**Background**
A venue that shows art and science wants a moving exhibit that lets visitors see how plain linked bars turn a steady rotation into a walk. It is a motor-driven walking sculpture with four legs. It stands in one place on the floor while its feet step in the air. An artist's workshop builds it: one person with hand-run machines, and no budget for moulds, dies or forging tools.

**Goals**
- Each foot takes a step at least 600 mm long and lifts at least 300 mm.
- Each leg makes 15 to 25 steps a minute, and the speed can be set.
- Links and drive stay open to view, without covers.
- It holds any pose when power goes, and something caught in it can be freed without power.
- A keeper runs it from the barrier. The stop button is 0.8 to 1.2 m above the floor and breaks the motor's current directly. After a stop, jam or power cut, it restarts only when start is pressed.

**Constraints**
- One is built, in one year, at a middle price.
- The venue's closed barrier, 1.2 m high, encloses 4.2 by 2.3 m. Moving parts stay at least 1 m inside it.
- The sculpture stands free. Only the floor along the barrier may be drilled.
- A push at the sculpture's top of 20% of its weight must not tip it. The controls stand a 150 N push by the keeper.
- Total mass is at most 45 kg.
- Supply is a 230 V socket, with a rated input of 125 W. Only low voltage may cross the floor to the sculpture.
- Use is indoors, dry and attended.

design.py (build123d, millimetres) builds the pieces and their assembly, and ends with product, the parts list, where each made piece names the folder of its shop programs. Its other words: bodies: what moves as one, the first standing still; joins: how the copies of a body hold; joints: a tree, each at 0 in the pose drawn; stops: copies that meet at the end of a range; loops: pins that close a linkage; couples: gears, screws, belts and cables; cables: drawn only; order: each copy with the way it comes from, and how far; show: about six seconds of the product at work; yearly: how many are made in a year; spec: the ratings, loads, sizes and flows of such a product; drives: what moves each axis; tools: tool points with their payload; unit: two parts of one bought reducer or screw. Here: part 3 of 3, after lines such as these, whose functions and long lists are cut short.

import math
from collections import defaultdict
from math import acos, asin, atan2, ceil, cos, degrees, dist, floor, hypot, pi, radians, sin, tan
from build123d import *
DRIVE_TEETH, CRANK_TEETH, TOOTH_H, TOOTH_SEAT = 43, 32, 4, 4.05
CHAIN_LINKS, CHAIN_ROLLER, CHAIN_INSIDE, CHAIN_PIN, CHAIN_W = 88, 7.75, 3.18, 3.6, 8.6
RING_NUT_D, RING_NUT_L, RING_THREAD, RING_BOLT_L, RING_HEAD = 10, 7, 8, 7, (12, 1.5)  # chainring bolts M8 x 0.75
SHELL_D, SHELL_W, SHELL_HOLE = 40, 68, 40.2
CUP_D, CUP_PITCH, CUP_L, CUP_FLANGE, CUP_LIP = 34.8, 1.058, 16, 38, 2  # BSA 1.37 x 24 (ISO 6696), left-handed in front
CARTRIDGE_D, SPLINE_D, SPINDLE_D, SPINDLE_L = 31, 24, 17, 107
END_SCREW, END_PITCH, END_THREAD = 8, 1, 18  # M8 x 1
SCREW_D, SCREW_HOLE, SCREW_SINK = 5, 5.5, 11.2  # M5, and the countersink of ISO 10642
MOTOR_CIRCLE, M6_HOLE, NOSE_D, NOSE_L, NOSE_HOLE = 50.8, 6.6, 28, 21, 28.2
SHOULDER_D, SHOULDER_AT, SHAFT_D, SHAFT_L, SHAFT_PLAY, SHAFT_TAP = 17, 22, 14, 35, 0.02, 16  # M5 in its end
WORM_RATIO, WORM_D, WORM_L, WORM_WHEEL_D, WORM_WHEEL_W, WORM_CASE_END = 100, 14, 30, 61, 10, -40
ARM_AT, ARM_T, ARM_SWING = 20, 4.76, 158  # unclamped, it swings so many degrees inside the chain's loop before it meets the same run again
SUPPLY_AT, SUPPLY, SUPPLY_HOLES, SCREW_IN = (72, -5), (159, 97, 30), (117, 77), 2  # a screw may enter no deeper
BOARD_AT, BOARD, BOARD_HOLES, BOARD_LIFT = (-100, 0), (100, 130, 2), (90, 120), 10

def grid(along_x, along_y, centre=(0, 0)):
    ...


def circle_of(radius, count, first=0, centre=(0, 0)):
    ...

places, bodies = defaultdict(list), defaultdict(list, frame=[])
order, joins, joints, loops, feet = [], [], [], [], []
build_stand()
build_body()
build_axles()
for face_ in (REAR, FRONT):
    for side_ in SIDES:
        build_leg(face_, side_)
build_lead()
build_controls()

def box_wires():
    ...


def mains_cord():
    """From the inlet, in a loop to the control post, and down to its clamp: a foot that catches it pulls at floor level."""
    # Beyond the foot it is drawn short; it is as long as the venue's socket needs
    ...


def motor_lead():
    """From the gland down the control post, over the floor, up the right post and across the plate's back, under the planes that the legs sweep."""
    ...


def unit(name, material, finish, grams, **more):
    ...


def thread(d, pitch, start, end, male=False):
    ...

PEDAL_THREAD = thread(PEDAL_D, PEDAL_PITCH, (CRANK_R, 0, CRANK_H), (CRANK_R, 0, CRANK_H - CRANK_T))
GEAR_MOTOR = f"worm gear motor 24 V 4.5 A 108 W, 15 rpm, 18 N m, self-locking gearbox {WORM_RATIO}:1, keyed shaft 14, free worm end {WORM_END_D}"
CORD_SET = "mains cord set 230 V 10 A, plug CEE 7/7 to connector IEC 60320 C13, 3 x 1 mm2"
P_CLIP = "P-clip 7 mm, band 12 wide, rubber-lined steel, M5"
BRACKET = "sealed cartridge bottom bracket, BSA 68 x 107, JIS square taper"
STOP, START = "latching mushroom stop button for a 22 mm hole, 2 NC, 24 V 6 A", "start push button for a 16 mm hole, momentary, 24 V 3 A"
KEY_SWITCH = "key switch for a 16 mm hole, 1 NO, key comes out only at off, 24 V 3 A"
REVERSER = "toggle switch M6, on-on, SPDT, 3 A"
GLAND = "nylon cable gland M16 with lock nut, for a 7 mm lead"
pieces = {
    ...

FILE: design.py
    "Washer": unit("large or penny washer ISO7093 M8, 24 x 2, zinc steel", "mild steel", "zinc steel", 6.2),
    "Hub washer": unit("extra large washer ISO 7094 M5, 18 x 2, zinc steel", "mild steel", "zinc steel", 3.6),
    "Bush": unit("flanged composite bush 12 x 14 x 7, flange 20", "mild steel strip with sintered bronze and PTFE lining", "tin-plated steel", 3.4),
    "Chain": unit(f"bicycle roller chain 1/2 x 1/8 inch, {CHAIN_LINKS} links", "steel", "nickel", 300),
    "Bright ring": unit(f"bicycle chainring, {CRANK_TEETH} teeth, 1/2 x 1/8 inch, five bolts on 94", "steel", "chrome", 105),
    "Ring bolt": unit("chainring bolt M8 x 0.75 with sleeve nut 10", "steel", "chrome", 3, threads=[thread(RING_THREAD, 0.75, (0, 0, 0), (0, 0, -RING_BOLT_L), True)]),
    "Ring nut": unit("chainring bolt M8 x 0.75 with sleeve nut 10", "steel", "chrome", 2, threads=[thread(RING_THREAD, 0.75, (0, 0, 0), (0, 0, -RING_NUT_L))]),
    "Front crank": unit("right bicycle crank 175 with five-arm spider 94, JIS square taper, forged", "aluminium", "aluminium", 290, threads=[PEDAL_THREAD]),
    "Rear crank": unit("left bicycle crank 175, JIS square taper, forged", "aluminium", "aluminium", 225, threads=[PEDAL_THREAD]),
    "Crank bolt": unit("flanged bicycle crank bolt M8 x 1 x 15", "steel", "zinc steel", 20, threads=[thread(END_SCREW, END_PITCH, (0, 0, 0), (0, 0, -15), True)]),
    "Shell": unit("weld-on bottom bracket shell, BSA 68, outside 40", "mild steel S235", "black paint", 160,
                  threads=[thread(CUP_D, CUP_PITCH, (0, 0, end * SHELL_W / 2), (0, 0, end * (SHELL_W / 2 - CUP_L - 2))) for end in (-1, 1)]),
    "Cartridge": unit(BRACKET, "steel", "zinc steel", 130, threads=[thread(CUP_D, CUP_PITCH, (0, 0, SHELL_W / 2), (0, 0, SHELL_W / 2 - CUP_L), True)]),
    "Cartridge cup": unit(BRACKET, "steel", "zinc steel", 30, threads=[thread(CUP_D, CUP_PITCH, (0, 0, 0), (0, 0, CUP_L), True)]),
    "Crank spindle": unit(BRACKET, "steel", "blackened steel", 150,
                          threads=[thread(END_SCREW, END_PITCH, (0, 0, end * SPINDLE_L / 2), (0, 0, end * (SPINDLE_L / 2 - END_THREAD))) for end in (-1, 1)]),
    "Motor gearbox": unit(GEAR_MOTOR, "aluminium", "cast aluminium", 900, threads=[thread(6, 1, (x, y, 0), (x, y, -13)) for x, y in circle_of(MOTOR_CIRCLE / 2, 3)]),
    "Motor can": unit(GEAR_MOTOR, "steel", "black paint", 1350),
    "Motor shaft": unit(GEAR_MOTOR, "steel", "steel", 170, threads=[thread(SCREW_D, 0.8, (0, 0, SHOULDER_AT + SHAFT_L), (0, 0, SHOULDER_AT + SHAFT_L - SHAFT_TAP))]),
    "Motor worm": unit(GEAR_MOTOR, "steel", "steel", 70),
    "Motor plug": unit("keyed plug, 2 poles, 15 A", "pa6", "black plastic", 6),
    "Lead clip": unit("self-adhesive cable clip for 7 mm", "pa6", "black plastic", 1.5),
    "Cord clamp": unit(P_CLIP, "zinc steel", "zinc steel", 4.7),
    "Clamp liner": unit(P_CLIP, "rubber", "black rubber", 0.8, flexible=True),
    "Mains connector": unit(CORD_SET, "pvc", "black plastic", 30),
    "Mains plug": unit(CORD_SET, "pvc", "black plastic", 60),
    "Box spacer": unit("aluminium round spacer M4 x 5, plain, outside 8", "aluminium", "aluminium", 0.5),
    "Supply": unit("enclosed power supply 230 V to 24 V, 150 W, 6.5 A", "aluminium", "aluminium", 480,
                   threads=[thread(3, 0.5, (x, y, 0), (x, y, SCREW_IN)) for x, y in grid(*SUPPLY_HOLES)]),
    "Board post": unit("brass spacer M3 x 10, tapped through", "brass", "brass", 1.6, threads=[thread(3, 0.5, (0, 0, 0), (0, 0, BOARD_LIFT))]),
    "Earth tag": unit("insulated ring terminal M4 for 0.5 to 1.5 mm2", "copper", "tin", 0.6),
    "Inlet": unit("mains inlet IEC 60320 C14 with two-pole switch and slow 2 A fuse, 230 V", "pa6", "black plastic", 29),
    "Gland": unit(GLAND, "pa6", "light grey plastic", 6, threads=[thread(16, 1.5, (0, 0, 0), (0, 0, -7), True)]),
    "Gland nut": unit(GLAND, "pa6", "light grey plastic", 1.3, threads=[thread(16, 1.5, (0, 0, 0), (0, 0, 5))]),
    "Start button": unit(START, "stainless steel 304", "stainless steel", 16, threads=[thread(16, 1, (0, 0, 0), (0, 0, -15), True)]),
    "Start button nut": unit(START, "nickel brass", "nickel", 2.4, threads=[thread(16, 1, (0, 0, 0), (0, 0, 3))]),
    "Key switch": unit(KEY_SWITCH, "stainless steel 304", "stainless steel", 24, threads=[thread(16, 1, (0, 0, 0), (0, 0, -15), True)]),
    "Key switch nut": unit(KEY_SWITCH, "nickel brass", "nickel", 2.4, threads=[thread(16, 1, (0, 0, 0), (0, 0, 3))]),
    "Stop button": unit(STOP, "pa6", "red plastic", 28, threads=[thread(22, 1.5, (0, 0, 0), (0, 0, -13), True)]),
    "Stop button nut": unit(STOP, "pa6", "grey plastic", 4, threads=[thread(22, 1.5, (0, 0, 0), (0, 0, 6))]),
    "Stop contacts": unit(STOP, "pa6", "grey plastic", 28),
    "Toggle": unit(REVERSER, "brass", "nickel", 4, threads=[thread(6, 0.75, (0, 0, 0), (0, 0, 9), True)]),
    "Toggle nut": unit(REVERSER, "brass", "nickel", 0.5, threads=[thread(6, 0.75, (0, 0, 0), (0, 0, 2))]),
}

product = {
    "name": "Klann walking sculpture",
    "yearly": 1,
    "pieces": pieces,
    "bodies": bodies,
    "joins": joins,
    "joints": joints,
    "loops": loops,
    "stops": [{"joint": "tensioner", "at": end, "between": ["Roller-1", "Chain-1"]} for end in (0, ARM_SWING)],
    "couples": [{"follows": "crank", "drive": "drive", "between": ["Bright ring-1", "Black ring-1"], "belt": "Chain-1"},
                {"follows": "roller", "drive": "drive", "between": ["Roller-1", "Black ring-1"], "belt": "Chain-1"},
                {"follows": "worm", "drive": "drive", "ratio": WORM_RATIO, "between": ["Motor worm-1", "Motor shaft-1"], "unit": True}],
    "drives": [{"joint": "drive", "by": ["Motor gearbox-1", "Motor shaft-1"], "rated": 18, "peak": 20, "speed": 90, "brake": False}],
    # Chain and bars are open to view, and nip like shears. It runs only inside the venue's closed barrier, 1.2 m high and 1 m from the bars' sweep
    # all round (4.2 x 2.3 m, ISO 13857). The control post stands in that line; the keeper takes the key and pulls the mains plug before going in.
    "tools": feet,
    # 230 V, 1.1 A: the cord set, anchored on the control foot, to the inlet; brown and blue from the inlet and its 2 A fuse to its switch, and on to the supply.
    # Earth: green from the inlet to the box, and from the box to the supply and to the lid, each on a stud of its own.
    # 24 V, 6.5 A: supply, red and black to the drive board's J1 and its 6.3 A fuse. Nothing but this low voltage leaves the box.
    # 12 V, 20 mA: the board's regulator, for the PWM timer, the comparators and the gate.
    # Stop button (2 NC): two red wires to J5 carry the motor's current through one contact; yellow wires to J2 carry all the coil current of relay K1 through the other and, in series, through the key switch, so start can't pick it up with the key out.
    # Start button (NO): two white wires to J3; it picks K1 up, which then holds itself.
    # Toggle: three white wires to J6. Set to back, it reverses the motor through relay K2, and the motor runs only while start is held, to free what is caught.
    # K2 follows the toggle a second or so late, and relay K3 keeps K1 out until it has: the motor coasts out, and is reversed only at rest.
    # Motor: MOSFET Q1 and J4, then the 2 x 1 mm2 lead to its plug. It turns the rings anticlockwise, seen from the front.
    # It gives 18 N m at 4.5 A. The legs ask 11.5 N m with friction, 3.1 A; the board limits it to 4.9 A, 20 N m, and drops K1 after a third of a second above 4.3 A.
    # That trip latches, at run and at back, until start has been let go and pressed again; every start ramps up from no current.
    # Its worm holds the pose, and the hand wheel winds it either way without power; there is no brake, encoder or sensor.
    "cables": [*box_wires(), motor_lead(), mains_cord()],
    # The sculpture stands on its base by its own weight. The control foot is screwed down through its four corner holes, with fixings to suit the venue's floor.
    "order": order,
    "show": [{"move": {"drive": 720 * CRANK_TEETH / DRIVE_TEETH}, "seconds": 6, "steady": True}],
    "spec": {"grams": 36000, "volts": 230, "watts": 125},  # the mass is an estimate: 12 kg of sculpture, 2 of motor, 16 of stand, 6 of control post
}
